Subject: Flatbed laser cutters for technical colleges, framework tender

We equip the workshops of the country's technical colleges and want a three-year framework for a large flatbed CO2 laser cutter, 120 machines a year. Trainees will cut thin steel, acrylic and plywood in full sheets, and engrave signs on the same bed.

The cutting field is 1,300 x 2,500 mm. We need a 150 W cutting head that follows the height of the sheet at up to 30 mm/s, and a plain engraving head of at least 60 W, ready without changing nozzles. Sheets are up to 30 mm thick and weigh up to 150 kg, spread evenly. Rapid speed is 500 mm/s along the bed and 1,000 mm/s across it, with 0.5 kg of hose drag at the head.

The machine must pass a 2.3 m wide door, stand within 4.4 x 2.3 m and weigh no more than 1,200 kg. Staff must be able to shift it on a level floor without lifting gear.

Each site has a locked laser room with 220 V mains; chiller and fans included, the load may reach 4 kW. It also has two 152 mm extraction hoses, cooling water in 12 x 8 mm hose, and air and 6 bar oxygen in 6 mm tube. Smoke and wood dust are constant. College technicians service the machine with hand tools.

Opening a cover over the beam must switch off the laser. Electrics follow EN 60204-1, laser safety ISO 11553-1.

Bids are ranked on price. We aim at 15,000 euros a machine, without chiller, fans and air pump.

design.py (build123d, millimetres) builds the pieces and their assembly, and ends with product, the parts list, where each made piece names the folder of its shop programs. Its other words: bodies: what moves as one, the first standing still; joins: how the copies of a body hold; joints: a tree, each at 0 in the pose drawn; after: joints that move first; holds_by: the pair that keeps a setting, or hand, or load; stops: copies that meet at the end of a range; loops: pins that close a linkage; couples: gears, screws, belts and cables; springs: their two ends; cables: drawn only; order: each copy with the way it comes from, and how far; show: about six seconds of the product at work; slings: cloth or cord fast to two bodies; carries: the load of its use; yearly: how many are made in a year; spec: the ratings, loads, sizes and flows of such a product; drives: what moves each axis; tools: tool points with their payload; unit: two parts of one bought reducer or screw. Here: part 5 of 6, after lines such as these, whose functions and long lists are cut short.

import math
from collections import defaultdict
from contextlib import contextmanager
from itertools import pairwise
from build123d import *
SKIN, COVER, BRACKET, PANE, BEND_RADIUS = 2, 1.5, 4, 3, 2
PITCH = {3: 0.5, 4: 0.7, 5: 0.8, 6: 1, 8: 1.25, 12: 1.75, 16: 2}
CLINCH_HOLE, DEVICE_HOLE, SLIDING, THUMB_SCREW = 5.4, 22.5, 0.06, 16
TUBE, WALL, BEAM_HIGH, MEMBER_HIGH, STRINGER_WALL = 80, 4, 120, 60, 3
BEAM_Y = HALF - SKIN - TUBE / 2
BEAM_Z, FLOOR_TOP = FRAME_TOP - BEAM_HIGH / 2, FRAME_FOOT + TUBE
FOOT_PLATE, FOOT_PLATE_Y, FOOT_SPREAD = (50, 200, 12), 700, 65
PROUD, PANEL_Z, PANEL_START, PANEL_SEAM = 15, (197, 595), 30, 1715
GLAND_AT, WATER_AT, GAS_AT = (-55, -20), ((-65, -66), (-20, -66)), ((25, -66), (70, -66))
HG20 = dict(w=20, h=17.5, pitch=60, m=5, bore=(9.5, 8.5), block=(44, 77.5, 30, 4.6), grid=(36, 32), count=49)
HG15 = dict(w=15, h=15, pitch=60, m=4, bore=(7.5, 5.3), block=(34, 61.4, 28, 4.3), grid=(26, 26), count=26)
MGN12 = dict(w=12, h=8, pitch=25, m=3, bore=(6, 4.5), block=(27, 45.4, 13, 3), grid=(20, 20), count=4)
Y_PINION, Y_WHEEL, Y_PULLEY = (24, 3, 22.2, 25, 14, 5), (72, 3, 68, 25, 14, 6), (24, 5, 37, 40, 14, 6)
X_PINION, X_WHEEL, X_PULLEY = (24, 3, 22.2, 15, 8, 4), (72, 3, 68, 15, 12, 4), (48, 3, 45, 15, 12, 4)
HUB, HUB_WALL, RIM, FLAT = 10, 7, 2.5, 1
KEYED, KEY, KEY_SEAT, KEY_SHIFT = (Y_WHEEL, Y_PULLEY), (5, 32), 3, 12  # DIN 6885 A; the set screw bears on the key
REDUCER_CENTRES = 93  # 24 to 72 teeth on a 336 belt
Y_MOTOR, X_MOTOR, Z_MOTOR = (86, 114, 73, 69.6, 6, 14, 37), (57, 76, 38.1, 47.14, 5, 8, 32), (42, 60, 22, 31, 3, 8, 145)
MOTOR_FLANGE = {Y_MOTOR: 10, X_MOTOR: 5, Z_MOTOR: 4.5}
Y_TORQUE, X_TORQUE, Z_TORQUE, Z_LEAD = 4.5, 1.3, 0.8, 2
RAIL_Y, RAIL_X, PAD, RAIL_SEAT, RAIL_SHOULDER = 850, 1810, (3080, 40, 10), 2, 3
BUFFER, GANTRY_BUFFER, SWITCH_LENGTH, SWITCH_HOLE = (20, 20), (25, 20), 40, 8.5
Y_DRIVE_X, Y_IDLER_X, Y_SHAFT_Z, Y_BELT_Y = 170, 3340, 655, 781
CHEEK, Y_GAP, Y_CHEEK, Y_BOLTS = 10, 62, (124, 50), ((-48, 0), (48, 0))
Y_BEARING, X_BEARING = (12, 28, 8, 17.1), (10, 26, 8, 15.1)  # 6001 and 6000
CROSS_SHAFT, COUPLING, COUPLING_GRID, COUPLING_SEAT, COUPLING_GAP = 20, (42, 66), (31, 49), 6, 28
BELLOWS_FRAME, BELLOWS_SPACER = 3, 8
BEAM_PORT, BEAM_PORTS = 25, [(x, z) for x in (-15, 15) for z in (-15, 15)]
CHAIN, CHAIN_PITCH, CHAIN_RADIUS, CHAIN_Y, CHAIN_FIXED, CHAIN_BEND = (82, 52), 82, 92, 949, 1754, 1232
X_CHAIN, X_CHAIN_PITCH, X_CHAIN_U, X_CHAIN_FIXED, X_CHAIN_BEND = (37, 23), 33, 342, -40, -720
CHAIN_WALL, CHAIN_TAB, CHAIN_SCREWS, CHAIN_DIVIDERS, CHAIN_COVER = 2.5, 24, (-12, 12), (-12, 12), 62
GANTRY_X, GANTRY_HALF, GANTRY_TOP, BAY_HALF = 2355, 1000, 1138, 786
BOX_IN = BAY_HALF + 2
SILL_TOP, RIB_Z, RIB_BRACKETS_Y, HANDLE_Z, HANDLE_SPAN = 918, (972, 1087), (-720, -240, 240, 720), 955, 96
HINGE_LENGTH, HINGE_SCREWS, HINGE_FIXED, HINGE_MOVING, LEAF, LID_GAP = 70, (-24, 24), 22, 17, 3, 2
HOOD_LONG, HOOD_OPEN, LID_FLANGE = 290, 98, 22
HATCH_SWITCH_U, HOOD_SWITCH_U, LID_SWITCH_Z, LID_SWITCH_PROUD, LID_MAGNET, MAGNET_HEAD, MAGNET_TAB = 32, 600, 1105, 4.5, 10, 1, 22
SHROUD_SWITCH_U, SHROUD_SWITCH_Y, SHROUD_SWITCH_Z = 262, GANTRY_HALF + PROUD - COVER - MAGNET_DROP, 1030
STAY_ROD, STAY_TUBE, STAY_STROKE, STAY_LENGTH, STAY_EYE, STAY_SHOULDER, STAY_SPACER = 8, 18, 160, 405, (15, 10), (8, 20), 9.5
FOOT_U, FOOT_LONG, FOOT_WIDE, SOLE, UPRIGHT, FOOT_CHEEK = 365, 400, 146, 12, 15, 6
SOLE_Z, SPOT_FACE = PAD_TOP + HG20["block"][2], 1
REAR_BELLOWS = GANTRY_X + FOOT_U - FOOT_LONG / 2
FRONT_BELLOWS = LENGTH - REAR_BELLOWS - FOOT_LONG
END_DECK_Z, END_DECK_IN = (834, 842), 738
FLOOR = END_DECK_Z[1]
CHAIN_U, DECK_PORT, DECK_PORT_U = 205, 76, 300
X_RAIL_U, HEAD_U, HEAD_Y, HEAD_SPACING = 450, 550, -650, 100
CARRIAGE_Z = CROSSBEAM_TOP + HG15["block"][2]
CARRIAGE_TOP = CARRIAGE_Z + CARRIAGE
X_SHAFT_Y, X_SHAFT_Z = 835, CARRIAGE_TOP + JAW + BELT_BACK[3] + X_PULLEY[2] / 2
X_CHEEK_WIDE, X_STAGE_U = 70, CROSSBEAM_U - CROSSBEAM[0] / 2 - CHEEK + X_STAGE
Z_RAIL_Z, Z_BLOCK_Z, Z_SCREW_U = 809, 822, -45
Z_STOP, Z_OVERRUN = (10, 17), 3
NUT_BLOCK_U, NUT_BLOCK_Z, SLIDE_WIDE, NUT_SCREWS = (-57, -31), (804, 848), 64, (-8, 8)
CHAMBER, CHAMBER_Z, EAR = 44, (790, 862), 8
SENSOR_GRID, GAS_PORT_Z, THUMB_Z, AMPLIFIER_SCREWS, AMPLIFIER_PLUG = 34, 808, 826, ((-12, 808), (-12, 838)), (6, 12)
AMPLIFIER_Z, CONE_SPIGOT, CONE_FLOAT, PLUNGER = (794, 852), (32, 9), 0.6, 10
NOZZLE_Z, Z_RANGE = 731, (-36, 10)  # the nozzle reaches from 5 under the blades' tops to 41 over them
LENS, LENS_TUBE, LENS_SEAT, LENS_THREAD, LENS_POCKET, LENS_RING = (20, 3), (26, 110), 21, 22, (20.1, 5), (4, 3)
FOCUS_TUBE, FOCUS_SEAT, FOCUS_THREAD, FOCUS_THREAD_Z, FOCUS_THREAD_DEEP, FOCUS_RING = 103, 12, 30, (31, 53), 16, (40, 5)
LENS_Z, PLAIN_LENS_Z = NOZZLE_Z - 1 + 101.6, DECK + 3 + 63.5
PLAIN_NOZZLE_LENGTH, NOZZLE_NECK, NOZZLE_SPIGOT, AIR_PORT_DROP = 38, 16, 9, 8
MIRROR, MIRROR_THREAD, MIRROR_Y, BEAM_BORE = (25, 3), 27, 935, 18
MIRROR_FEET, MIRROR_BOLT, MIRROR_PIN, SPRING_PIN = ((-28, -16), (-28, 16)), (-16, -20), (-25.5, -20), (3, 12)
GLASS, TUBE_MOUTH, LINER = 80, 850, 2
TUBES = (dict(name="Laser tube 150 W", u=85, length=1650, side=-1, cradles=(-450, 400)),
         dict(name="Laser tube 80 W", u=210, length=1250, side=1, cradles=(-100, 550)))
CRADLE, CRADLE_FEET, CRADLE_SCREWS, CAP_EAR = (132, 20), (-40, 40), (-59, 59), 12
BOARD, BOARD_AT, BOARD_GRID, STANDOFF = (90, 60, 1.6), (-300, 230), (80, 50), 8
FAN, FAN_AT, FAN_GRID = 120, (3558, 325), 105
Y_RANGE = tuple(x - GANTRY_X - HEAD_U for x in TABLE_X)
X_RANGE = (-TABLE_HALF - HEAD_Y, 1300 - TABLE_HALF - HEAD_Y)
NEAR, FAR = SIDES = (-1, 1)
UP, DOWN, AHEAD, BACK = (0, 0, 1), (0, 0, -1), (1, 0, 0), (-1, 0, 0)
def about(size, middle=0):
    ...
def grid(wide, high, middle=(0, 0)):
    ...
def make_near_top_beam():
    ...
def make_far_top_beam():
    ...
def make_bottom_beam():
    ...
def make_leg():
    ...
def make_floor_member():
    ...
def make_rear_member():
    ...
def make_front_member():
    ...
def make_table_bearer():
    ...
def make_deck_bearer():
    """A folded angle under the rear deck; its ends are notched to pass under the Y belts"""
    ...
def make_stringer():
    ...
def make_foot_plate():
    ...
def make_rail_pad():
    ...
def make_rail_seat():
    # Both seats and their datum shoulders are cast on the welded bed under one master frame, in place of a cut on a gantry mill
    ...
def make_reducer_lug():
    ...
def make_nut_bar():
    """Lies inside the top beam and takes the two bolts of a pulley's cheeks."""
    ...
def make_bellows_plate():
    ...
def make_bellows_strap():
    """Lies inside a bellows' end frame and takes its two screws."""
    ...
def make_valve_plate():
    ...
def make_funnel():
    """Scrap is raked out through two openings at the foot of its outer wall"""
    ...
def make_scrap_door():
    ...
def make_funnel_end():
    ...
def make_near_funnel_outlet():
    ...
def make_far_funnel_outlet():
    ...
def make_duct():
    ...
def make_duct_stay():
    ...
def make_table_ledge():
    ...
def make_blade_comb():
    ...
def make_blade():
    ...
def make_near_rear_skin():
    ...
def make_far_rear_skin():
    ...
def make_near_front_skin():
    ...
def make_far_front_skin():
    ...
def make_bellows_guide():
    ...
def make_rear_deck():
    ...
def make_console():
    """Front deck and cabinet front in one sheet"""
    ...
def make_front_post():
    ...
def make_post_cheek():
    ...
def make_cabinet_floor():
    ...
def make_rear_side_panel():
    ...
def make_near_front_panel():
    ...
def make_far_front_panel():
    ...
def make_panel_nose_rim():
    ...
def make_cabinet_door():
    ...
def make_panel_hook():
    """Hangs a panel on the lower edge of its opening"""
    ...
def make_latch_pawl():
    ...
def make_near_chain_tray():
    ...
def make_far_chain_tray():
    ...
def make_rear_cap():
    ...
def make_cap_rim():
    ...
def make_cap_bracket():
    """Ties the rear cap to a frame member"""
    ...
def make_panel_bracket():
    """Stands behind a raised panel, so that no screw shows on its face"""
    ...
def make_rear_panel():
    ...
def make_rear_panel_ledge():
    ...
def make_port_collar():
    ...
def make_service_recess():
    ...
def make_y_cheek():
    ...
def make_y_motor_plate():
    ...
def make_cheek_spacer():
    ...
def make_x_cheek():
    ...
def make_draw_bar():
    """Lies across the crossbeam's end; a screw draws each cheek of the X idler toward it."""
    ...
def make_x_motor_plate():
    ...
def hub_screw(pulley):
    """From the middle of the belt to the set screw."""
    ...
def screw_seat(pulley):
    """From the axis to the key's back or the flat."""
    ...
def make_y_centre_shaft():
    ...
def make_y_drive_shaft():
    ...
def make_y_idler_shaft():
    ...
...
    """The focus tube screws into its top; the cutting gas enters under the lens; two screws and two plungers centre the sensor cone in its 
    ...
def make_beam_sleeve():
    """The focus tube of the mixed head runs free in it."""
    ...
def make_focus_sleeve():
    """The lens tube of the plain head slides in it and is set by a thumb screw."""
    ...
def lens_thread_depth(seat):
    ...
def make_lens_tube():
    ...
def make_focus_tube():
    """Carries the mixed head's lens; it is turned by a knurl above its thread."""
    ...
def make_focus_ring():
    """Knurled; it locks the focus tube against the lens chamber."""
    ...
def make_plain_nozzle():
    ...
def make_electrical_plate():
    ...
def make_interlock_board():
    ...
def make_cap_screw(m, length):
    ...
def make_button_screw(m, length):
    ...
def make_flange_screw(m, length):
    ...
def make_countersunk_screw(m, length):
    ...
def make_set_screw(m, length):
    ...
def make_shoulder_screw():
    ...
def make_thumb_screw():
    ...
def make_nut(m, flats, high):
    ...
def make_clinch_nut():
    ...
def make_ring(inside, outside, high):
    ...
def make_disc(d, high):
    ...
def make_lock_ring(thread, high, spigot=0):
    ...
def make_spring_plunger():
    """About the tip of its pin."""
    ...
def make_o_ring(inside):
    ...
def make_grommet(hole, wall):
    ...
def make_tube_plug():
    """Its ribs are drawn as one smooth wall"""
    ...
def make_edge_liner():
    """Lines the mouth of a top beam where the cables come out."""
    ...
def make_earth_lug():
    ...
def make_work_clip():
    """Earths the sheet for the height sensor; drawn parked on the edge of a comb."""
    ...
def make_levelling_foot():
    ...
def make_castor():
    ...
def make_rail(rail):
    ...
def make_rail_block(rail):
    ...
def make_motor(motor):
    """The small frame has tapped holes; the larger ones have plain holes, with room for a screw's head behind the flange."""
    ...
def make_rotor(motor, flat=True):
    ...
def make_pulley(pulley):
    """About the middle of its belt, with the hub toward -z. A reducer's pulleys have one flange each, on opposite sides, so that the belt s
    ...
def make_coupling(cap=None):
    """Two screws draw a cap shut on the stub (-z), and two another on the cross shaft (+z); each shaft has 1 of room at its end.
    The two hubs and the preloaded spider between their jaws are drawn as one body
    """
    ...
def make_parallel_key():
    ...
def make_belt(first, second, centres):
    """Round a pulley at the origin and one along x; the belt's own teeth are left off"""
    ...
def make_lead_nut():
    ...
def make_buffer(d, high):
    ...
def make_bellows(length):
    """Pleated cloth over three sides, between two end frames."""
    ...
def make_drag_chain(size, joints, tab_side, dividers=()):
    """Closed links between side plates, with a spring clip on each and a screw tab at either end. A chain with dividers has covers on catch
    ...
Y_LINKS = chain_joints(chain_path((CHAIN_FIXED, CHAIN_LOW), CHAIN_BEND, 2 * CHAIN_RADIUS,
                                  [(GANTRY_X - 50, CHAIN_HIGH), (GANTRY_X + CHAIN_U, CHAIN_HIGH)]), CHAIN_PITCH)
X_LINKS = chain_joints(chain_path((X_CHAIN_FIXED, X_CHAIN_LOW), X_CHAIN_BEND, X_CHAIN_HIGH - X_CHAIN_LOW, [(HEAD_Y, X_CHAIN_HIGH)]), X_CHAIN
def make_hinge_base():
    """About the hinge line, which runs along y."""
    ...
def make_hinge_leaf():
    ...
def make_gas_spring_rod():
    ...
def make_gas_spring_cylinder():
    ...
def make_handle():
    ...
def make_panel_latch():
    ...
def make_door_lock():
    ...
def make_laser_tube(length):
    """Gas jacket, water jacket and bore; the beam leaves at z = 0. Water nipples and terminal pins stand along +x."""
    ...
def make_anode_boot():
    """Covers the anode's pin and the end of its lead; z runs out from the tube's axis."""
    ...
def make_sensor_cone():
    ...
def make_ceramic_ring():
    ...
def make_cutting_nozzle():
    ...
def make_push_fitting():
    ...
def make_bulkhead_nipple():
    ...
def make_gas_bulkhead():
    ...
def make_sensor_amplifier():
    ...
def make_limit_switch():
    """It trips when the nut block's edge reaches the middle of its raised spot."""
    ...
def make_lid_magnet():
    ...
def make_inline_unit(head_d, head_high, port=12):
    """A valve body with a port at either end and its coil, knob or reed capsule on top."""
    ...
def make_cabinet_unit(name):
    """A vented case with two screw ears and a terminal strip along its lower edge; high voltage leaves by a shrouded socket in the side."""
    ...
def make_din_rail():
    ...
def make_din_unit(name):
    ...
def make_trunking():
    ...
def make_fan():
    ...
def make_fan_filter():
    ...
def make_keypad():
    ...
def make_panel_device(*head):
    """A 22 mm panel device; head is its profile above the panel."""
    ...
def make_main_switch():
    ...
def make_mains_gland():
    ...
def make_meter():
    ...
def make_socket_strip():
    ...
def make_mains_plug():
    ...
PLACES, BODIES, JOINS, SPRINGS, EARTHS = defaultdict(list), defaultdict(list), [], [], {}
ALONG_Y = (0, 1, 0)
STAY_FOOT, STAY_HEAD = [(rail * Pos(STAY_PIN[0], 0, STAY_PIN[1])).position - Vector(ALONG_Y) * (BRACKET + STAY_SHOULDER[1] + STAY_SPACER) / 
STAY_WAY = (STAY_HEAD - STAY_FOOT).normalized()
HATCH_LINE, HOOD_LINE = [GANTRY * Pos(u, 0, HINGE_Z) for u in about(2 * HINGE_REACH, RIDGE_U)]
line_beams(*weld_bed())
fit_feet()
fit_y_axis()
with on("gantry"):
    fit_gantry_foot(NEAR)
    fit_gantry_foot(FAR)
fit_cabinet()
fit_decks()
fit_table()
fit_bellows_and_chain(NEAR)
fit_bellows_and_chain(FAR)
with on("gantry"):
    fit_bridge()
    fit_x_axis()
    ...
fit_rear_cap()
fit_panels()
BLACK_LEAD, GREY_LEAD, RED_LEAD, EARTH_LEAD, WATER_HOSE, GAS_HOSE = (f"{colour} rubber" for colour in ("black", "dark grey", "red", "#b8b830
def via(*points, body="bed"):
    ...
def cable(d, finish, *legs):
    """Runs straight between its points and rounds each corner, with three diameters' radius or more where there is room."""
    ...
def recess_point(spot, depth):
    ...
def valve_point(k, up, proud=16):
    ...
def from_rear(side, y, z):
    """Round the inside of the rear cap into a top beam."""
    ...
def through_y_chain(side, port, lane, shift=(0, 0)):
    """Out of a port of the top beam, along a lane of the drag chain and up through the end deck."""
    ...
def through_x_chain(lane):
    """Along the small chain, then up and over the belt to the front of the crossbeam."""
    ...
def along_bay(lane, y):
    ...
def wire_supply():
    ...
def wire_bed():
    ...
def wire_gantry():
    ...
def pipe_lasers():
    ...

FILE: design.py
def pipe_gas():
    for inlet, k in zip(GAS_AT, (1, 3)):
        cable(6, GAS_HOSE, via(recess_point(inlet, 22), recess_point(inlet, 110), valve_point(k, -75, 100), valve_point(k, -75), valve_point(k, -38)))
    cable(6, GAS_HOSE, via(valve_point(1, 38), valve_point(1, 75), valve_point(2, 75), valve_point(2, 38)))
    air_port = PLAIN_LENS_Z + LENS[1] / 2 - LENS_SEAT - AIR_PORT_DROP
    outlets = [([valve_point(2, -38), valve_point(2, -62), valve_point(2, -62, 180), valve_point(2, 190, 180)], 19, 4.5, (CHAMBER / 2 + 16, 0, GAS_PORT_Z), "head"),
               ([valve_point(3, 38), valve_point(3, 200), valve_point(3, 200, 180)], 28, 11, (LENS_TUBE[0] / 2 + 15, HEAD_SPACING, air_port), "carriage")]
    for (start, lane, x_lane, (u, y, z), body), shift in zip(outlets, about(8)):
        across = (start[-1][0], -RAIL_Y + 250, start[-1][2])
        cable(6, GAS_HOSE, via(*start, across), from_rear(NEAR, BEAM_Y, BEAM_Z - 55 + lane), through_y_chain(NEAR, 3, lane, (shift, 0)),
              along_bay(lane, X_CHAIN_FIXED + 90), through_x_chain(x_lane),
              via((Z_SCREW_U, 62 - x_lane, CARRIAGE_Z - 45), (u + 34, 62 - x_lane, CARRIAGE_Z - 45), body="carriage"), via((u + 34, y, z), (u, y, z), body=body))


def wire_shrouds():
    """From the hatch's switch to the near shroud's, and on along the partition to the far one's."""
    tail, end, level = LID_SWITCH_PROUD - BOX_IN - SWITCH_LENGTH, SHROUD_SWITCH_U - LID_SWITCH_PROUD + SWITCH_LENGTH, SHROUD_SWITCH_Z + 50
    near, far = [[(u, side * SHROUD_SWITCH_Y, SHROUD_SWITCH_Z) for u in (end, end + 25)] for side in SIDES]
    hatch = [(HATCH_SWITCH_U, y, LID_SWITCH_Z) for y in (tail - 25, tail)]
    cable(4, GREY_LEAD, via(*near, (end + 25, -SHROUD_SWITCH_Y, LID_SWITCH_Z), *hatch, body="gantry"))
    across = [(end + 25, -960, level), (RIDGE[0] - 9, -900, level), (RIDGE[0] - 9, 900, level), (end + 25, 960, level)]
    cable(4, GREY_LEAD, via(*near, *across, *far[::-1], body="gantry"))


wire_supply()
wire_bed()
wire_gantry()
pipe_lasers()
pipe_gas()
wire_shrouds()


def copies(piece, shape):
    return [place * shape for place in PLACES[piece]]


if __name__ == "__main__":
    assembly = Compound(children=[
        *copies("Bottom beam", make_bottom_beam()),  # Bottom beam
        *copies("Floor member", make_floor_member()),  # Floor member
        *copies("Foot plate", make_foot_plate()),  # Foot plate
        *copies("Leg", make_leg()),  # Leg
        *copies("Near top beam", make_near_top_beam()),  # Near top beam
        *copies("Far top beam", make_far_top_beam()),  # Far top beam
        *copies("Rear member", make_rear_member()),  # Rear member
        *copies("Front member", make_front_member()),  # Front member
        *copies("Table bearer", make_table_bearer()),  # Table bearer
        *copies("Deck bearer", make_deck_bearer()),  # Deck bearer
        *copies("Stringer", make_stringer()),  # Stringer
        *copies("Reducer lug", make_reducer_lug()),  # Reducer lug
        *copies("Valve plate", make_valve_plate()),  # Valve plate
        *copies("Funnel", make_funnel()),  # Funnel
        *copies("Scrap door", make_scrap_door()),  # Scrap door
        *copies("Funnel end", make_funnel_end()),  # Funnel end
        *copies("Near funnel outlet", make_near_funnel_outlet()),  # Near funnel outlet
        *copies("Duct stay", make_duct_stay()),  # Duct stay
        *copies("Duct", make_duct()),  # Duct
        *copies("Far funnel outlet", make_far_funnel_outlet()),  # Far funnel outlet
        *copies("Cabinet floor", make_cabinet_floor()),  # Cabinet floor
        *copies("Rail pad", make_rail_pad()),  # Rail pad
        *copies("Table ledge", make_table_ledge()),  # Table ledge
        *copies("Bellows plate", make_bellows_plate()),  # Bellows plate
        *copies("Near rear skin", make_near_rear_skin()),  # Near rear skin
        *copies("Near front skin", make_near_front_skin()),  # Near front skin
        *copies("Bellows guide", make_bellows_guide()),  # Bellows guide
        *copies("Front post", make_front_post()),  # Front post
        *copies("Post cheek", make_post_cheek()),  # Post cheek
        *copies("Far rear skin", make_far_rear_skin()),  # Far rear skin
        *copies("Far front skin", make_far_front_skin()),  # Far front skin
        *copies("Nut bar", make_nut_bar()),  # Nut bar
        *copies("Stop bracket", make_stop_bracket()),  # Stop bracket
        *copies("Switch arm", make_switch_arm()),  # Switch arm
        *copies("Y cheek", make_y_cheek()),  # Y cheek
        *copies("Y drive shaft", make_y_drive_shaft()),  # Y drive shaft
        *copies("Cheek spacer", make_cheek_spacer()),  # Cheek spacer
        *copies("Y idler shaft", make_y_idler_shaft()),  # Y idler shaft
        *copies("Y centre shaft", make_y_centre_shaft()),  # Y centre shaft
        *copies("Y motor plate", make_y_motor_plate()),  # Y motor plate
        *copies("Cross shaft", make_cross_shaft()),  # Cross shaft
        *copies("Sole", make_sole()),  # Sole
        *copies("Y belt clamp", make_y_belt_clamp()),  # Y belt clamp
        *copies("Y belt tensioner", make_y_belt_tensioner()),  # Y belt tensioner
        *copies("Upright", make_upright()),  # Upright
        *copies("Y belt jaw", make_y_belt_jaw()),  # Y belt jaw
        *copies("Electrical plate", make_electrical_plate()),  # Electrical plate
        *copies("Interlock board", make_interlock_board()),  # Interlock board
        *copies("Console", make_console()),  # Console
        *copies("Cabinet door", make_cabinet_door()),  # Cabinet door
        *copies("Panel hook", make_panel_hook()),  # Panel hook
        *copies("Latch pawl", make_latch_pawl()),  # Latch pawl
        *copies("Rear deck", make_rear_deck()),  # Rear deck
        *copies("Blade comb", make_blade_comb()),  # Blade comb
        *copies("Blade", make_blade()),  # Blade
        *copies("Bellows strap", make_bellows_strap()),  # Bellows strap
        *copies("Foot cheek", make_foot_cheek()),  # Foot cheek
        *copies("Near chain tray", make_near_chain_tray()),  # Near chain tray
        *copies("Far chain tray", make_far_chain_tray()),  # Far chain tray
        *copies("Near end deck", make_near_end_deck()),  # Near end deck
        *copies("Mirror post", make_mirror_post()),  # Mirror post
        *copies("Hose guard", make_hose_guard()),  # Hose guard
        *copies("Far end deck", make_far_end_deck()),  # Far end deck
        *copies("Crossbeam", make_crossbeam()),  # Crossbeam
        *copies("X cheek", make_x_cheek()),  # X cheek
        *copies("Draw bar", make_draw_bar()),  # Draw bar
        *copies("X shaft", make_x_shaft()),  # X shaft
        *copies("X motor plate", make_x_motor_plate()),  # X motor plate
        *copies("Tube tray", make_tube_tray()),  # Tube tray
        *copies("Grey spring rail", make_spring_rail()),  # Grey spring rail
        *copies("Partition", make_partition()),  # Partition
        *copies("Cradle stand", make_cradle_stand()),  # Cradle stand
        *copies("Tube cradle", make_tube_cradle()),  # Tube cradle
        *copies("Mirror block", make_mirror_block()),  # Mirror block
        *copies("Mirror plate", make_mirror_plate()),  # Mirror plate
        *copies("Mirror spring", make_mirror_spring()),  # Mirror spring
        *copies("Cradle cap", make_cradle_cap()),  # Cradle cap
        *copies("Carriage plate", make_carriage_plate()),  # Carriage plate
        *copies("Z plate", make_z_plate()),  # Z plate
        *copies("X belt jaw", make_x_belt_jaw()),  # X belt jaw
        *copies("Chain arm", make_chain_arm()),  # Chain arm
        *copies("Nut block", make_nut_block()),  # Nut block
        *copies("Beam sleeve", make_beam_sleeve()),  # Beam sleeve
        *copies("Lens tube", make_lens_tube()),  # Lens tube
        *copies("Focus tube", make_focus_tube()),  # Focus tube
        *copies("Focus ring", make_focus_ring()),  # Focus ring
        *copies("Lens chamber", make_lens_chamber()),  # Lens chamber
        *copies("Focus sleeve", make_focus_sleeve()),  # Focus sleeve
        *copies("Plain nozzle", make_plain_nozzle()),  # Plain nozzle
        *copies("Hatch", make_hatch()),  # Hatch
        *copies("Spring rail", make_spring_rail()),  # Spring rail
        *copies("Hatch stiffener", make_hatch_stiffener()),  # Hatch stiffener
        *copies("Magnet tab", make_magnet_tab()),  # Magnet tab
        *copies("Grey magnet tab", make_magnet_tab()),  # Grey magnet tab
        *copies("Switch tab", make_switch_tab()),  # Switch tab
        *copies("Hatch rib", make_hatch_rib()),  # Hatch rib
        *copies("Panel bracket", make_panel_bracket()),  # Panel bracket
        *copies("End hoop", make_end_hoop()),  # End hoop
        *copies("End wall", make_end_wall()),  # End wall
        *copies("Bulkhead", make_bulkhead()),  # Bulkhead
        *copies("Near end shroud", make_near_end_shroud()),  # Near end shroud
        *copies("Far end shroud", make_far_end_shroud()),  # Far end shroud
        *copies("Fascia", make_fascia()),  # Fascia
        *copies("Hood", make_hood()),  # Hood
        *copies("Pane", make_pane()),  # Pane
        *copies("Rear cap", make_rear_cap()),  # Rear cap
        *copies("Cap rim", make_cap_rim()),  # Cap rim
        *copies("Cap bracket", make_cap_bracket()),  # Cap bracket
        *copies("Rear panel", make_rear_panel()),  # Rear panel
        *copies("Rear panel ledge", make_rear_panel_ledge()),  # Rear panel ledge
        *copies("Port collar", make_port_collar()),  # Port collar
        *copies("Service recess", make_service_recess()),  # Service recess
        *copies("Rear side panel", make_rear_side_panel()),  # Rear side panel
        *copies("Near front panel", make_near_front_panel()),  # Near front panel
        *copies("Panel nose rim", make_panel_nose_rim()),  # Panel nose rim
        *copies("Far front panel", make_far_front_panel()),  # Far front panel
        *copies("Clinch nut", make_clinch_nut()),  # Clinch nut
        *copies("Tube plug", make_tube_plug()),  # Tube plug
        *copies("Edge liner", make_edge_liner()),  # Edge liner
        *copies("Beam grommet", make_grommet(BEAM_PORT, WALL)),  # Beam grommet
        *copies("Levelling foot", make_levelling_foot()),  # Levelling foot
        *copies("Castor", make_castor()),  # Castor
        *copies("Rail seat", make_rail_seat()),  # Rail seat
        *copies("Y rail", make_rail(HG20)),  # Y rail
        *copies("Y block", make_rail_block(HG20)),  # Y block
        *copies("Gantry buffer", make_buffer(*GANTRY_BUFFER)),  # Gantry buffer
        *copies("Buffer", make_buffer(*BUFFER)),  # Buffer
        *copies("Home switch", make_disc(8, SWITCH_LENGTH)),  # Home switch
        *copies("Bearing 6001 outer", make_ring(Y_BEARING[3] + 0.1, Y_BEARING[1], Y_BEARING[2])),  # Bearing 6001 outer
        *copies("Bearing 6001 inner", make_ring(Y_BEARING[0], Y_BEARING[3], Y_BEARING[2])),  # Bearing 6001 inner
        *copies("Y pulley", make_pulley(Y_PULLEY)),  # Y pulley
        *copies("Parallel key", make_parallel_key()),  # Parallel key
        *copies("Coupling", make_coupling()),  # Coupling
        *copies("Coupling cap", make_coupling(cap=-1)),  # Coupling cap
        *copies("Coupling cap 20", make_coupling(cap=1)),  # Coupling cap 20
        *copies("Y belt", make_belt(Y_PULLEY, Y_PULLEY, Y_IDLER_X - Y_DRIVE_X)),  # Y belt
        *copies("Y wheel", make_pulley(Y_WHEEL)),  # Y wheel
        *copies("Y motor", make_motor(Y_MOTOR)),  # Y motor
        *copies("Y rotor", make_rotor(Y_MOTOR)),  # Y rotor
        *copies("Y pinion", make_pulley(Y_PINION)),  # Y pinion
        *copies("Y reducer belt", make_belt(Y_WHEEL, Y_PINION, REDUCER_CENTRES)),  # Y reducer belt
        *copies("Fan", make_fan()),  # Fan
        *copies("Fan filter", make_fan_filter()),  # Fan filter
        *copies("Earth lug", make_earth_lug()),  # Earth lug
        *copies("Standoff", make_ring(3, 4.2, STANDOFF)),  # Standoff
        *copies("DIN rail", make_din_rail()),  # DIN rail
        *copies("Breaker", make_din_unit("Breaker")),  # Breaker
        *copies("Contactor", make_din_unit("Contactor")),  # Contactor
        *copies("Laser contactor", make_din_unit("Laser contactor")),  # Laser contactor
        *copies("Stop relay", make_din_unit("Stop relay")),  # Stop relay
        *copies("Guard relay", make_din_unit("Guard relay")),  # Guard relay
        *copies("Fuse block", make_din_unit("Fuse block")),  # Fuse block
        *copies("Terminal block", make_din_unit("Terminal block")),  # Terminal block
        *copies("Trunking", make_trunking()),  # Trunking
        *copies("Laser supply 150 W", make_cabinet_unit("Laser supply 150 W")),  # Laser supply 150 W
        *copies("Laser supply 80 W", make_cabinet_unit("Laser supply 80 W")),  # Laser supply 80 W
        *copies("Supply 48 V", make_cabinet_unit("Supply 48 V")),  # Supply 48 V
        *copies("Supply 24 V", make_cabinet_unit("Supply 24 V")),  # Supply 24 V
        *copies("Y driver", make_cabinet_unit("Y driver")),  # Y driver
        *copies("X driver", make_cabinet_unit("X driver")),  # X driver
        *copies("Z driver", make_cabinet_unit("Z driver")),  # Z driver
        *copies("Motion controller", make_cabinet_unit("Motion controller")),  # Motion controller
        *copies("Height controller", make_cabinet_unit("Height controller")),  # Height controller
        *copies("Mains filter", make_cabinet_unit("Mains filter")),  # Mains filter
        *copies("Keypad", make_keypad()),  # Keypad
        *copies("Tube meter", make_meter()),  # Tube meter
        *copies("Stop button", make_panel_device((30, 0), (30, 12), (18, 12), (18, 20), (40, 20), (40, 32, 8))),  # Stop button
        *copies("Key switch", make_panel_device((30, 0), (28, 12), (14, 12), (14, 16))),  # Key switch
        *copies("Start button", make_panel_device((30, 0), (29, 10), (23, 10), (23, 9))),  # Start button
        *copies("Main switch", make_main_switch()),  # Main switch
        *copies("Panel nut", make_nut(22, 27, 6)),  # Panel nut
        *copies("Panel latch", make_panel_latch()),  # Panel latch
        *copies("Door lock", make_door_lock()),  # Door lock
        *copies("Work clip", make_work_clip()),  # Work clip
        *copies("Flow switch", make_inline_unit(14, 16, port=9)),  # Flow switch
        *copies("Gas regulator", make_inline_unit(28, 45)),  # Gas regulator
        *copies("Gas valve", make_inline_unit(26, 34)),  # Gas valve
        *copies("Rear bellows", make_bellows(REAR_BELLOWS)),  # Rear bellows
        *copies("Bellows spacer", make_ring(4.3, BELLOWS_SPACER, BELLOWS_FRAME)),  # Bellows spacer
        *copies("Front bellows", make_bellows(FRONT_BELLOWS)),  # Front bellows
        *copies("Y drag chain", make_drag_chain(CHAIN, Y_LINKS, 1, CHAIN_DIVIDERS)),  # Y drag chain
        *copies("Deck grommet", make_grommet(DECK_PORT, FLOOR - END_DECK_Z[0])),  # Deck grommet
        *copies("X rail", make_rail(HG15)),  # X rail
        *copies("X block", make_rail_block(HG15)),  # X block
        *copies("Bearing 6000 outer", make_ring(X_BEARING[3] + 0.1, X_BEARING[1], X_BEARING[2])),  # Bearing 6000 outer
        *copies("Bearing 6000 inner", make_ring(X_BEARING[0], X_BEARING[3], X_BEARING[2])),  # Bearing 6000 inner
        *copies("X pulley", make_pulley(X_PULLEY)),  # X pulley
        *copies("X wheel", make_pulley(X_WHEEL)),  # X wheel
        *copies("X motor", make_motor(X_MOTOR)),  # X motor
        *copies("X rotor", make_rotor(X_MOTOR)),  # X rotor
        *copies("X pinion", make_pulley(X_PINION)),  # X pinion
        *copies("X reducer belt", make_belt(X_WHEEL, X_PINION, REDUCER_CENTRES)),  # X reducer belt
        *copies("Lid switch", make_disc(8, SWITCH_LENGTH)),  # Lid switch
        *copies("Lid magnet", make_lid_magnet()),  # Lid magnet
        *copies("Laser tube 150 W", make_laser_tube(TUBES[0]["length"])),  # Laser tube 150 W
        *copies("Tube liner", make_ring(GLASS, GLASS + 2 * LINER, CRADLE[1])),  # Tube liner
        *copies("Anode boot", make_anode_boot()),  # Anode boot
        *copies("Spring pin", make_ring(SPRING_PIN[0] - 1.2, *SPRING_PIN)),  # Spring pin
        *copies("Mirror", make_disc(*MIRROR)),  # Mirror
        *copies("Mirror ring", make_lock_ring(MIRROR_THREAD, 5)),  # Mirror ring
        *copies("Thin nut M4", make_nut(4, 7, 2)),  # Thin nut M4
        *copies("Thumb screw", make_thumb_screw()),  # Thumb screw
        *copies("Laser tube 80 W", make_laser_tube(TUBES[1]["length"])),  # Laser tube 80 W
        *copies("X belt", make_belt(X_PULLEY, X_PULLEY, 2 * X_SHAFT_Y)),  # X belt
        *copies("Z rail", make_rail(MGN12)),  # Z rail
        *copies("Z block", make_rail_block(MGN12)),  # Z block
        *copies("Z limit switch", make_limit_switch()),  # Z limit switch
        *copies("Z stop sleeve", make_ring(5.3, *Z_STOP)),  # Z stop sleeve
        *copies("Lead nut", make_lead_nut()),  # Lead nut
        *copies("Z motor", make_motor(Z_MOTOR)),  # Z motor
        *copies("Z lead screw", make_rotor(Z_MOTOR, flat=False)),  # Z lead screw
        *copies("Lens", make_disc(*LENS)),  # Lens
        *copies("Lens ring", make_lock_ring(LENS_THREAD, *LENS_RING)),  # Lens ring
        *copies("Lens O-ring", make_o_ring(17)),  # Lens O-ring
        *copies("Spring plunger", make_spring_plunger()),  # Spring plunger
        *copies("Tube O-ring", make_o_ring(23)),  # Tube O-ring
        *copies("Push fitting", make_push_fitting()),  # Push fitting
        *copies("Face O-ring", make_o_ring(27)),  # Face O-ring
        *copies("Sensor cone", make_sensor_cone()),  # Sensor cone
        *copies("Ceramic ring", make_ceramic_ring()),  # Ceramic ring
        *copies("Cutting nozzle", make_cutting_nozzle()),  # Cutting nozzle
        *copies("Sensor amplifier", make_sensor_amplifier()),  # Sensor amplifier
        *copies("X drag chain", make_drag_chain(X_CHAIN, X_LINKS, -1)),  # X drag chain
        *copies("Handle", make_handle()),  # Handle
        *copies("Hinge base", make_hinge_base()),  # Hinge base
        *copies("Hinge leaf", make_hinge_leaf()),  # Hinge leaf
        *copies("Gas spring rod", make_gas_spring_rod()),  # Gas spring rod
        *copies("Gas spring cylinder", make_gas_spring_cylinder()),  # Gas spring cylinder
        *copies("Stay spacer", make_ring(8.2, 14, STAY_SPACER)),  # Stay spacer
        *copies("Shoulder screw", make_shoulder_screw()),  # Shoulder screw
        *copies("Shroud spacer", make_ring(4.3, 8, PROUD - COVER)),  # Shroud spacer
        *copies("Socket strip", make_socket_strip()),  # Socket strip
        *copies("Mains gland", make_mains_gland()),  # Mains gland
        *copies("Bulkhead nipple", make_bulkhead_nipple()),  # Bulkhead nipple
        *copies("Gas bulkhead", make_gas_bulkhead()),  # Gas bulkhead
        *copies("Mains plug", make_mains_plug()),  # Mains plug

        *copies("Button screw M3x16", make_button_screw(3, 16)),  # Button screw M3x16
        *copies("Button screw M3x6", make_button_screw(3, 6)),  # Button screw M3x6
        *copies("Button screw M4x10", make_button_screw(4, 10)),  # Button screw M4x10
        *copies("Button screw M4x16", make_button_screw(4, 16)),  # Button screw M4x16
        *copies("Button screw M4x20", make_button_screw(4, 20)),  # Button screw M4x20
        *copies("Button screw M4x25", make_button_screw(4, 25)),  # Button screw M4x25
        *copies("Button screw M4x6", make_button_screw(4, 6)),  # Button screw M4x6
        *copies("Button screw M4x8", make_button_screw(4, 8)),  # Button screw M4x8
        *copies("Button screw M5x10", make_button_screw(5, 10)),  # Button screw M5x10
        *copies("Button screw M5x12", make_button_screw(5, 12)),  # Button screw M5x12
        *copies("Button screw M5x16", make_button_screw(5, 16)),  # Button screw M5x16
        *copies("Button screw M6x16", make_button_screw(6, 16)),  # Button screw M6x16
        *copies("Cap screw M3x10", make_cap_screw(3, 10)),  # Cap screw M3x10
        *copies("Cap screw M3x14", make_cap_screw(3, 14)),  # Cap screw M3x14
        *copies("Cap screw M3x25", make_cap_screw(3, 25)),  # Cap screw M3x25
        *copies("Cap screw M3x30", make_cap_screw(3, 30)),  # Cap screw M3x30
        *copies("Cap screw M3x8", make_cap_screw(3, 8)),  # Cap screw M3x8
        *copies("Cap screw M4x10", make_cap_screw(4, 10)),  # Cap screw M4x10
        *copies("Cap screw M4x12", make_cap_screw(4, 12)),  # Cap screw M4x12
        *copies("Cap screw M4x16", make_cap_screw(4, 16)),  # Cap screw M4x16
        *copies("Cap screw M4x20", make_cap_screw(4, 20)),  # Cap screw M4x20
        *copies("Cap screw M5x16", make_cap_screw(5, 16)),  # Cap screw M5x16
        *copies("Cap screw M5x20", make_cap_screw(5, 20)),  # Cap screw M5x20
        *copies("Cap screw M5x25", make_cap_screw(5, 25)),  # Cap screw M5x25
        *copies("Cap screw M5x45", make_cap_screw(5, 45)),  # Cap screw M5x45
        *copies("Cap screw M6x20", make_cap_screw(6, 20)),  # Cap screw M6x20
        *copies("Cap screw M6x25", make_cap_screw(6, 25)),  # Cap screw M6x25
        *copies("Cap screw M6x30", make_cap_screw(6, 30)),  # Cap screw M6x30
        *copies("Cap screw M6x60", make_cap_screw(6, 60)),  # Cap screw M6x60
        *copies("Cap screw M6x70", make_cap_screw(6, 70)),  # Cap screw M6x70
        *copies("Cap screw M8x100", make_cap_screw(8, 100)),  # Cap screw M8x100
        *copies("Cap screw M8x90", make_cap_screw(8, 90)),  # Cap screw M8x90
        *copies("Countersunk screw M6x20", make_countersunk_screw(6, 20)),  # Countersunk screw M6x20
        *copies("Flange screw M3x10", make_flange_screw(3, 10)),  # Flange screw M3x10
        *copies("Flange screw M4x8", make_flange_screw(4, 8)),  # Flange screw M4x8
        *copies("Nut M12x1", make_nut(12, 18, 6)),  # Nut M12x1
        *copies("Nut M16", make_nut(16, 24, 14.8)),  # Nut M16
        *copies("Nut M5", make_nut(5, 8, 4.7)),  # Nut M5
        *copies("Nut M6", make_nut(6, 10, 5.2)),  # Nut M6
        *copies("Nut M8x1", make_nut(8, 13, 4)),  # Nut M8x1
        *copies("Set screw M4x8", make_set_screw(4, 8)),  # Set screw M4x8
        *copies("Set screw M5x8", make_set_screw(5, 8)),  # Set screw M5x8
        *copies("Set screw M6x8", make_set_screw(6, 8)),  # Set screw M6x8
    ])


# ---------------------------------------------------------------- the product

WHITE, GREY, BLACK, SILVER = "#e4e0d6 paint", "#383b3d paint", "#1e1e20 anodised", "anodised aluminium"
S235, DC01, ALUMINIUM = "mild steel S235", "steel DC01", "aluminium 6061-T6"
MADE = [
    (S235, WHITE, ["Near top beam", "Far top beam", "Bottom beam", "Leg", "Floor member", "Rear member", "Front member", "Deck bearer",
                   "Foot plate", "Rail pad", "Reducer lug", "Bellows guide", "Spring rail", "Hatch stiffener"]),
    (S235, GREY, ["Port collar"]),
    (S235, "black paint", ["Table bearer", "Stringer", "Duct"]),
    (S235, "zinc steel", ["Stop bracket", "Chain arm", "Bellows strap", "Nut bar", "Switch arm", "Draw bar", "Cradle stand"]),
    (DC01, WHITE, ["Bellows plate", "Valve plate", "Cap bracket", "Duct stay", "Table ledge",
                   "Near rear skin", "Far rear skin", "Near front skin", "Far front skin", "Rear deck", "Console", "Front post", "Post cheek",
                   "Cabinet floor", "Near chain tray", "Far chain tray", "Rear cap", "Cap rim", "Partition", "Hatch", "Hood", "Fascia",
                   "End hoop", "End wall", "Bulkhead", "Magnet tab", "Switch tab"]),
    (DC01, GREY, ["Rear side panel", "Near front panel", "Far front panel", "Panel nose rim", "Cabinet door", "Panel hook", "Rear panel",
                  "Rear panel ledge", "Panel bracket", "Service recess", "Tube tray", "Hatch rib", "Near end shroud", "Far end shroud"]),
    (DC01, "black paint", ["Blade comb", "Funnel", "Scrap door", "Funnel end", "Near funnel outlet", "Far funnel outlet"]),
    ("galvanised steel DX51D", "zinc steel", ["Electrical plate", "Latch pawl", "Hose guard"]),
    ("aluminium 6063-T6", BLACK, ["Blade", "Crossbeam"]),
    (ALUMINIUM, BLACK, ["Y cheek", "Y motor plate", "X cheek", "X motor plate", "Sole", "Upright", "Foot cheek", "Y belt clamp", "Y belt jaw",
                        "Y belt tensioner", "Near end deck", "Far end deck", "X belt jaw", "Cheek spacer", "Mirror post", "Focus sleeve", "Plain nozzle"]),
    (ALUMINIUM, SILVER, ["Mirror block", "Mirror plate", "Carriage plate", "Z plate", "Nut block", "Lens chamber", "Beam sleeve", "Lens tube",
                         "Focus tube", "Focus ring"]),
    ("steel C45", "blackened steel", ["Y centre shaft", "Y drive shaft", "Y idler shaft", "X shaft", "Cross shaft"]),
    ("acetal (POM)", "black plastic", ["Tube cradle", "Cradle cap"]),
    ("acrylic", "#8a4a32 clear", ["Pane"]),
    ("stainless steel 304", "stainless steel", ["Mirror spring"]),
    ("FR4", "green plastic", ["Interlock board"]),
]


def threads(m, centres, span, axis="z", male=False, pitch=None):
    k = "xyz".index(axis)
    return [{"male": male, "d": m, "pitch": pitch or PITCH[m], "from": [*c[:k], span[0], *c[k:]], "to": [*c[:k], span[1], *c[k:]]} for c in centres]


def screwed(m, span, pitch=None, male=True):
    return threads(m, [(0, 0)], span, male=male, pitch=pitch)


def bought(name, material, finish, grams=None, tapped_holes=None, **more):
    extras = {key: value for key, value in (("grams", grams), ("threads", tapped_holes)) if value}
    return {"bought": name, "material": material, "finish": finish, **extras, **more}


def guide(axis, name, rail, grams):
    top = rail["block"][2]
    return {f"{axis} rail": bought(name, "bearing steel 100Cr6", "steel"),
            f"{axis} block": bought(name, "bearing steel 100Cr6", "steel", grams, threads(rail["m"], grid(*rail["grid"]), (top, top - rail["m"] - 1)))}


def stepper(axis, rotor, name, motor, grams):
    tapped_holes = threads(motor[4], grid(motor[3], motor[3]), (0, -MOTOR_FLANGE[motor])) if motor == Z_MOTOR else None
    return {f"{axis} motor": bought(name, "steel", "black paint", grams[0], tapped_holes), rotor: bought(name, "steel", "steel", grams[1])}


def timing_pulley(pulley):
    teeth, pitch, _, belt, hole, m = pulley
    keyway, root = (" with keyway", screw_seat(pulley)) if pulley in KEYED else ("", hole / 2)
    return bought(f"timing pulley HTD {pitch}M, {teeth} teeth, for a {belt} belt, bore {hole}{keyway}", ALUMINIUM, "aluminium", None,
                  threads(m, [(0, -hub_screw(pulley))], (root, hole / 2 + HUB_WALL), "x"))


STANDARDS = {"Cap screw": "ISO4762", "Button screw": "ISO7380", "Countersunk screw": "ISO10642", "Set screw": "ISO4026"}
Z_DRIVE = "lead screw stepper motor NEMA 17, 24 V 2 A, 0.8 N m, with Tr8x2 screw and flange nut"
HINGE = "torque hinge 70 long, adjustable to 5 N m, with a stop at 98 degrees"
JAW_COUPLING = "backlash-free flexible jaw coupling 42 x 66 with split clamp hubs, bores 12 and 20, 17 N m, takes 1 degree"
GAS_SPRING = "gas spring 8/18, stroke 160, 405 between eyes, 240 N"
BOUGHT = {
    **{piece: {"bought": f"{STANDARDS[kind]} {size}"} for piece in PLACES for kind, _, size in [piece.rpartition(" ")] if kind in STANDARDS},
    **{f"Nut {size}": {"bought": f"ISO4032 {size}"} for size in ("M5", "M6", "M16")},
    **{f"Nut {size}": {"bought": f"ISO4035 {size}"} for size in ("M8x1", "M12x1")},
    **{f"Bearing {size} {ring}": bought(f"sealed ball bearing {size}-2RS", "bearing steel 100Cr6", "steel") for size in ("6000", "6001") for ring in ("inner", "outer")},
    "Thin nut M4": {"bought": "ISO4035 M4"},
    "Clinch nut": {"bought": "CLINCH M4"},
    "Standoff": {"bought": "STANDOFF M3x8"},
    "Tube O-ring": {"bought": "ORING 23x1.5", "material": "rubber FKM"},
    "Face O-ring": {"bought": "ORING 27x1.5", "material": "rubber FKM"},
    "Lens O-ring": {"bought": "ORING 17x1.5", "material": "rubber FKM"},
    "Beam grommet": bought("rubber grommet for a 25 hole in a 4 wall", "rubber", "black rubber"),
    "Deck grommet": bought("rubber grommet for a 76 hole in an 8 wall", "rubber", "black rubber"),
    "Edge liner": bought("self-adhesive rubber strip 20 x 2", "rubber", "black rubber"),
    "Tube plug": bought("ribbed insert plug for 80 x 80 x 4 tube", "LDPE", "black plastic"),
    "Shoulder screw": bought("shoulder screw ISO 7379, 8 x 20, M6", "steel", "blackened steel", None, screwed(6, (0, -11))),
    "Stay spacer": bought("spacer sleeve 8.2 x 14 x 9.5", "PA6", "black plastic"),
    "Gas spring rod": bought(GAS_SPRING, "steel", "chrome"),
    "Gas spring cylinder": bought(GAS_SPRING, "steel", "black paint", 130),
    "Flange screw M4x8": bought("flanged button head screw M4x8", "steel", "zinc steel", None, screwed(4, (0, -8))),
    "Flange screw M3x10": bought("flanged button head screw M3x10", "steel", "zinc steel", None, screwed(3, (0, -10))),
    "Parallel key": bought("parallel key DIN 6885 A 5 x 5 x 32", "steel C45", "steel"),
    "Spring pin": bought("spring pin ISO 8752, 3 x 12", "spring steel", "blackened steel"),
    "Spring plunger": bought("spring plunger M4, stroke 1.5, 16 N", "stainless steel 303", "stainless steel", None, screwed(4, (1, PLUNGER))),
    "Coupling": bought(JAW_COUPLING, ALUMINIUM, "aluminium", None, threads(5, grid(*COUPLING_GRID), (-1, -13), "x")),
    **dict.fromkeys(("Coupling cap", "Coupling cap 20"), bought(JAW_COUPLING, ALUMINIUM, "aluminium")),
    "Rail seat": bought("steel-filled epoxy levelling resin, poured", "resin", "dark grey plastic", 700),
    "Bellows spacer": bought("spacer ring 4.3 x 8 x 3", "steel", "zinc steel"),
    "Shroud spacer": bought("spacer sleeve 4.3 x 8 x 13.5", "steel", "zinc steel"),
    "Z stop sleeve": bought("spacer sleeve 5.3 x 10 x 17", "steel", "zinc steel"),
    "Thumb screw": bought("knurled thumb screw M4x16", "brass C360", "brass", None, screwed(4, (0, THUMB_SCREW))),
    "Panel nut": bought("lock nut M22x1.5", "PA6", "black plastic", None, screwed(22, (0, 6), 1.5, False)),
    "Earth lug": bought("ring terminal M5, 4 mm2", "copper", "tin"),
    "Levelling foot": bought("levelling foot M16, pad 80, 10 kN", "steel", "zinc steel", None, screwed(16, (36, 130))),
    "Castor": bought("swivel castor 63, stem M12, 200 kg", "steel", "zinc steel", 600, screwed(12, (0, 20))),
    **guide("Y", "linear guide HGR20 x 2940 with HGH20CA ball blocks and wipers", HG20, 300),
    **guide("X", "linear guide HGR15 x 1560 with HGH15CA ball blocks and wipers", HG15, 180),
    **guide("Z", "linear guide MGN12 x 100 with MGN12H ball block", MGN12, 54),
    **stepper("Y", "Y rotor", "three-phase stepper motor NEMA 34, 48 V 5.8 A, 4.5 N m", Y_MOTOR, (2500, 1000)),
    **stepper("X", "X rotor", "three-phase stepper motor NEMA 23, 48 V 5.2 A, 1.3 N m", X_MOTOR, (850, 250)),
    **stepper("Z", "Z lead screw", Z_DRIVE, Z_MOTOR, (400, 140)),
    "Lead nut": bought(Z_DRIVE, "brass C360", "brass"),
    **{name: timing_pulley(pulley) for name, pulley in (("Y pinion", Y_PINION), ("Y wheel", Y_WHEEL), ("Y pulley", Y_PULLEY),
                                                        ("X pinion", X_PINION), ("X wheel", X_WHEEL), ("X pulley", X_PULLEY))},
    "Y belt": bought("open timing belt HTD 5M x 40, steel cords, ends joined in the clamp", "rubber", "black rubber", 900),
    "X belt": bought("open timing belt HTD 3M x 15, steel cords, ends joined in the clamp", "rubber", "black rubber", 130),
    "Y reducer belt": bought("timing belt HTD 336-3M x 25", "rubber", "black rubber"),
    "X reducer belt": bought("timing belt HTD 336-3M x 15", "rubber", "black rubber"),
    "Buffer": bought("rubber buffer 20 x 20 with an M6 stud", "rubber", "black rubber", 14, screwed(6, (0, -10))),
    "Gantry buffer": bought("rubber buffer 25 x 20 with an M6 stud", "rubber", "black rubber", 20, screwed(6, (0, -10))),
    "Rear bellows": bought("pleated way cover 165 x 127, 63 folds, coated cloth, drawn out", "fabric", "black cloth", 1300),
    "Front bellows": bought("pleated way cover 165 x 127, 63 folds, coated cloth, gathered", "fabric", "black cloth", 1300),
    "Y drag chain": bought("closed drag chain 45 x 75, least radius 75, 26 links, two dividers", "PA6", "black plastic", 2400, flexible=True),
    "X drag chain": bought("closed drag chain 18 x 29, R50", "PA6", "black plastic", 350, flexible=True),
    "Hinge base": bought(HINGE, "steel", "black paint"),
    "Hinge leaf": bought(HINGE, "steel", "black paint", None, threads(4, [(y, -HINGE_MOVING) for y in HINGE_SCREWS], (LID_GAP - LEAF, LID_GAP), "x")),
    "Handle": bought("bow handle, 96 centres", "steel", "chrome", None, threads(4, [(x, 0) for x in about(HANDLE_SPAN)], (0, 10))),
    **{name: bought(f"flush swing-handle latch 110 x 32, 8 square{lock}", "zinc", "black paint", 140, screwed(4, (-PROUD - 2 * SKIN + 0.2, -8), male=False))
       for name, lock in (("Panel latch", ""), ("Door lock", ", with a key lock"))},
    "Work clip": bought("crocodile clip 30 A", "copper", "copper", 25),
    "Anode boot": bought("silicone terminal boot, insulates 50 kV", "silicone", "red rubber"),
    "Laser tube 150 W": bought("water-cooled CO2 laser tube 150 W, 80 x 1650", "glass", "clear", 3800),
    "Laser tube 80 W": bought("water-cooled CO2 laser tube 80 W, 80 x 1250", "glass", "clear", 2900),
    "Tube liner": bought("self-adhesive rubber strip 20 x 2", "rubber", "red rubber"),
    "Mirror": bought("molybdenum mirror 25 x 3", "steel", "chrome", 14),
    "Lens": bought("zinc selenide lens 20 x 3, focal length 101.6 in the mixed head and 63.5 in the plain one", "glass", "#e0a020 clear", 5),
    "Mirror ring": bought("optics retaining ring M27x1", "brass C360", "brass", None, screwed(MIRROR_THREAD, (0, 5), 1)),
    "Lens ring": bought("optics retaining ring M22x1", "brass C360", "brass", None, screwed(LENS_THREAD, (0, LENS_RING[0]), 1)),
    "Sensor cone": bought("capacitive height sensor body", "stainless steel 304", "stainless steel", None, screwed(14, (-28, NOZZLE_Z + 22 - CHAMBER_Z[0]), 1, False)),
    "Ceramic ring": bought("ceramic nozzle holder M14x1 to M8", "ceramic", "white plastic", 12, screwed(14, (0, 6), 1) + screwed(8, (-10, -3), male=False)),
    "Cutting nozzle": bought("cutting nozzle 2.0, M8", "copper", "copper", None, screwed(8, (0, 5))),
    "Sensor amplifier": bought("height sensor amplifier 24 V", ALUMINIUM, "aluminium", 50),
    "Push fitting": bought("push-in fitting M5 for 6 tube", "brass C360", "nickel", None, screwed(5, (0, -4))),
    "Bulkhead nipple": bought("bulkhead hose nipple M12x1", "brass C360", "brass", None, screwed(12, (0, -12), 1)),
    "Gas bulkhead": bought("push-in bulkhead union M12x1 for 6 tube", "brass C360", "nickel", None, screwed(12, (0, -22), 1)),
    "Flow switch": bought("water flow switch with reed contact, 24 V, 2 l/min", "PA6", "black plastic", 80),
    "Gas regulator": bought("gas regulator 0 to 10 bar", "brass C360", "brass", 350),
    "Gas valve": bought("solenoid valve 24 V 5 W, 10 bar", "brass C360", "brass", 300),
    "Home switch": bought("inductive switch M8x1, 24 V, non-flush, senses all metals at 4 mm", "brass C360", "nickel", 14, screwed(8, (0, SWITCH_LENGTH), 1)),
    "Lid switch": bought("magnetic safety switch M8x1, two volt-free reed contacts, 24 V", "brass C360", "nickel", 14, screwed(8, (0, SWITCH_LENGTH), 1)),
    "Lid magnet": bought("coded actuating magnet M8x1", "brass C360", "nickel", None, screwed(8, (0, -LID_MAGNET), 1)),
    "Z limit switch": bought("flat inductive switch 32 x 20 x 8, 24 V, senses all metals at 3 mm", "zinc", "nickel", 20),
    "Laser supply 150 W": bought("CO2 laser supply 220 V, 40 kV 38 mA, with protect input and bleeder", ALUMINIUM, "black paint", 4200),
    "Laser supply 80 W": bought("CO2 laser supply 220 V, 28 kV 28 mA, with protect input and bleeder", ALUMINIUM, "black paint", 2600),
    "Supply 48 V": bought("power supply 220 V to 48 V 10 A", ALUMINIUM, "aluminium", 1000),
    "Supply 24 V": bought("power supply 220 V to 24 V 6 A", ALUMINIUM, "aluminium", 500),
    "Y driver": bought("three-phase stepper driver 60 V 8.3 A", ALUMINIUM, "black paint", 750),
    "X driver": bought("three-phase stepper driver 60 V 8 A", ALUMINIUM, "black paint", 570),
    "Z driver": bought("two-phase stepper driver 36 V 2.2 A", ALUMINIUM, "black paint", 160),
    "Motion controller": bought("offline DSP laser controller 24 V 2 A, two tubes", "ABS", "light grey plastic", 600),
    "Height controller": bought("live-focus controller 24 V 0.5 A", "ABS", "light grey plastic", 400),
    "Mains filter": bought("mains filter 250 V 25 A", "steel", "tin", 300),
    "Breaker": bought("two-pole circuit breaker 230 V C25 with 30 mA residual-current trip", "PA6-GF30 V0", "white plastic", 220),
    **dict.fromkeys(("Contactor", "Laser contactor"), bought("contactor 230 V 25 A with mirror contact, coil 24 V", "PA6-GF30 V0", "dark grey plastic", 360)),
    **dict.fromkeys(("Stop relay", "Guard relay"), bought("safety relay 24 V, two channels, monitored start, three NO contacts 6 A", "PA6-GF30 V0", "yellow plastic", 300)),
    "Fuse block": bought("fuse holder 250 V, six ways, with fuses of 16, 2, 4, 10, 6 and 4 A", "PA6 V0", "grey plastic", 240),
    "Main switch": bought("two-pole main switch 230 V 32 A, padlockable, 22 mm mount", "PA6 V0", "red plastic", 140, screwed(22, (0, -14), 1.5)),
    "Start button": bought("push button 22 mm, two NO contacts, 24 V", "PA6", "green plastic", 35, screwed(22, (0, -14), 1.5)),
    "Terminal block": bought("terminal block, 7 ways with earth, 32 A", "PA6 V0", "grey plastic", 160),
    "DIN rail": bought("top-hat rail EN 60715, 35 x 7.5", "steel", "zinc steel"),
    "Trunking": bought("slotted wiring duct 50 x 40", "PVC", "grey plastic"),
    "Fan": bought("fan 120 x 25, 24 V 3 W", "PBT-GF30", "black plastic", 160, threads(4, grid(FAN_GRID, FAN_GRID), (0, -25))),
    "Fan filter": bought("fan filter grille 120", "ABS", "black plastic"),
    "Keypad": bought("controller keypad with screen and USB port", "ABS", "light grey plastic", 350),
    "Tube meter": bought("panel meter 50 mA", "ABS", "white plastic", 80),
    "Stop button": bought("emergency stop button 22 mm, two NC contacts, 230 V", "PA6", "red plastic", 45, screwed(22, (0, -14), 1.5)),
    "Key switch": bought("key switch 22 mm, 230 V", "zinc", "chrome", 60, screwed(22, (0, -14), 1.5)),
    "Mains gland": bought("cable gland M22x1.5 with strain relief", "PA6", "grey plastic", None, screwed(22, (0, -12), 1.5)),
    "Socket strip": bought("panel socket strip, four ways, 250 V, with a 16 A fuse", "PC V0", "white plastic", 200),
    "Mains plug": bought("moulded mains plug 250 V 25 A", "PVC", "black plastic"),
}
PIECES = {name: {"folder": name.lower().replace(" ", "_"), "material": material, "finish": finish} for material, finish, names in MADE for name in names}
PIECES["Grey spring rail"] = {**PIECES["Spring rail"], "finish": GREY}
PIECES["Grey magnet tab"] = {**PIECES["Magnet tab"], "finish": GREY}
PIECES["Foot plate"]["threads"] = [*threads(16, [(0, FOOT_SPREAD)], (0, -FOOT_PLATE[2])), *threads(12, [(0, -FOOT_SPREAD)], (0, -FOOT_PLATE[2]))]
PIECES["Lens tube"]["threads"] = screwed(LENS_THREAD, (0, lens_thread_depth(LENS_SEAT)), 1, False)
PIECES["Focus tube"]["threads"] = screwed(LENS_THREAD, (0, lens_thread_depth(FOCUS_SEAT)), 1, False) + screwed(FOCUS_THREAD, FOCUS_THREAD_Z, 1)
PIECES["Focus ring"]["threads"] = screwed(FOCUS_THREAD, (0, FOCUS_RING[1]), 1, False)
PIECES["Lens chamber"]["threads"] = screwed(FOCUS_THREAD, (CHAMBER_Z[1], CHAMBER_Z[1] - FOCUS_THREAD_DEEP), 1, False)
PIECES["Plain nozzle"]["threads"] = screwed(LENS_THREAD, (2, NOZZLE_SPIGOT), 1)


def axle(name, body, point, axis):
    return {"name": name, "type": "hinge", "on": body, "moves": name, "at": list(point), "axis": list(axis)}


def feed(pulley):
    """mm of belt a turn."""
    return pulley[0] * pulley[1]


def thrust(torque, lead, efficiency):
    """N from N m at the motor and mm a motor turn."""
    return round(torque * 2000 * math.pi / lead * efficiency)


REDUCTION, RUNNING = Y_WHEEL[0] / Y_PINION[0], 0.6  # a stepper keeps about 0.6 of its holding torque at cutting speed
Y_THRUST, X_THRUST = thrust(Y_TORQUE, feed(Y_PULLEY) / REDUCTION, 0.9), thrust(X_TORQUE, feed(X_PULLEY) / REDUCTION, 0.9)
Z_THRUST = thrust(Z_TORQUE, Z_LEAD, 0.2)
HEAD_X = GANTRY_X + HEAD_U
STAY_OPEN = HATCH_LINE.position + (STAY_HEAD - HATCH_LINE.position).rotate(Axis.Y, HOOD_OPEN)
STAY_TRAVEL = round((STAY_OPEN - STAY_FOOT).length - (STAY_HEAD - STAY_FOOT).length, 1)

product = {
    "name": "Flatbed CO2 laser cutter 1325, two heads, 150 W",
    "yearly": 120,
    "pieces": {**PIECES, **BOUGHT},
    "bodies": dict(BODIES),
    "joins": JOINS,
    "joints": [
        {"name": "Y", "type": "slide", "on": "bed", "moves": "gantry", "at": [GANTRY_X + FOOT_U, -RAIL_Y, SOLE_Z - 20], "axis": AHEAD, "range": Y_RANGE},
        {"name": "X", "type": "slide", "on": "gantry", "moves": "carriage", "at": [GANTRY_X + X_RAIL_U, HEAD_Y, CARRIAGE_Z - 18], "axis": ALONG_Y, "range": X_RANGE},
        {"name": "Z", "type": "slide", "on": "carriage", "moves": "head", "at": [HEAD_X + NUT_BLOCK_U[0] - 8, HEAD_Y, Z_BLOCK_Z], "axis": UP, "range": Z_RANGE},
        axle("Y shaft", "bed", (Y_DRIVE_X, 0, Y_SHAFT_Z), ALONG_Y),
        axle("Y rotor", "bed", (Y_DRIVE_X, Y_GAP, Y_SHAFT_Z - REDUCER_CENTRES), ALONG_Y),
        axle("Near Y idler", "bed", (Y_IDLER_X, -Y_BELT_Y, Y_SHAFT_Z), ALONG_Y),
        axle("Far Y idler", "bed", (Y_IDLER_X, Y_BELT_Y, Y_SHAFT_Z), ALONG_Y),
        axle("X shaft", "gantry", (GANTRY_X + X_RAIL_U, X_SHAFT_Y, X_SHAFT_Z), AHEAD),
        axle("X rotor", "gantry", (GANTRY_X + X_STAGE_U, X_SHAFT_Y, X_SHAFT_Z + REDUCER_CENTRES), AHEAD),
        axle("X idler", "gantry", (GANTRY_X + X_RAIL_U, -X_SHAFT_Y, X_SHAFT_Z), AHEAD),
        axle("Z rotor", "carriage", (HEAD_X + Z_SCREW_U, HEAD_Y, CARRIAGE_TOP), UP),
        {**axle("hood", "gantry", HOOD_LINE.position, ALONG_Y), "range": [0, HOOD_OPEN], "holds_by": ["Hinge base-5", "Hinge leaf-5"]},
        {**axle("hatch", "gantry", HATCH_LINE.position, ALONG_Y), "range": [0, HOOD_OPEN], "after": {"hood": HOOD_OPEN}, "holds_by": ["Hinge base-2", "Hinge leaf-2"]},
        {**axle("stay rod", "gantry", STAY_FOOT, ALONG_Y), "range": [-1, 12]},
        {"name": "stay", "type": "slide", "on": "stay rod", "moves": "stay cylinder", "at": list((STAY_FOOT + STAY_HEAD) / 2), "axis": list(STAY_WAY), "range": [0, STAY_TRAVEL]},
    ],
    "loops": [{"between": ["stay cylinder", "hatch"], "at": list(STAY_HEAD), "axis": ALONG_Y}],
    "stops": [{"joint": "hatch", "at": 0, "between": ["Hatch-1", "Tube tray-1"]},
              {"joint": "hood", "at": HOOD_OPEN, "between": ["Hood-1", "Buffer-3"]}],
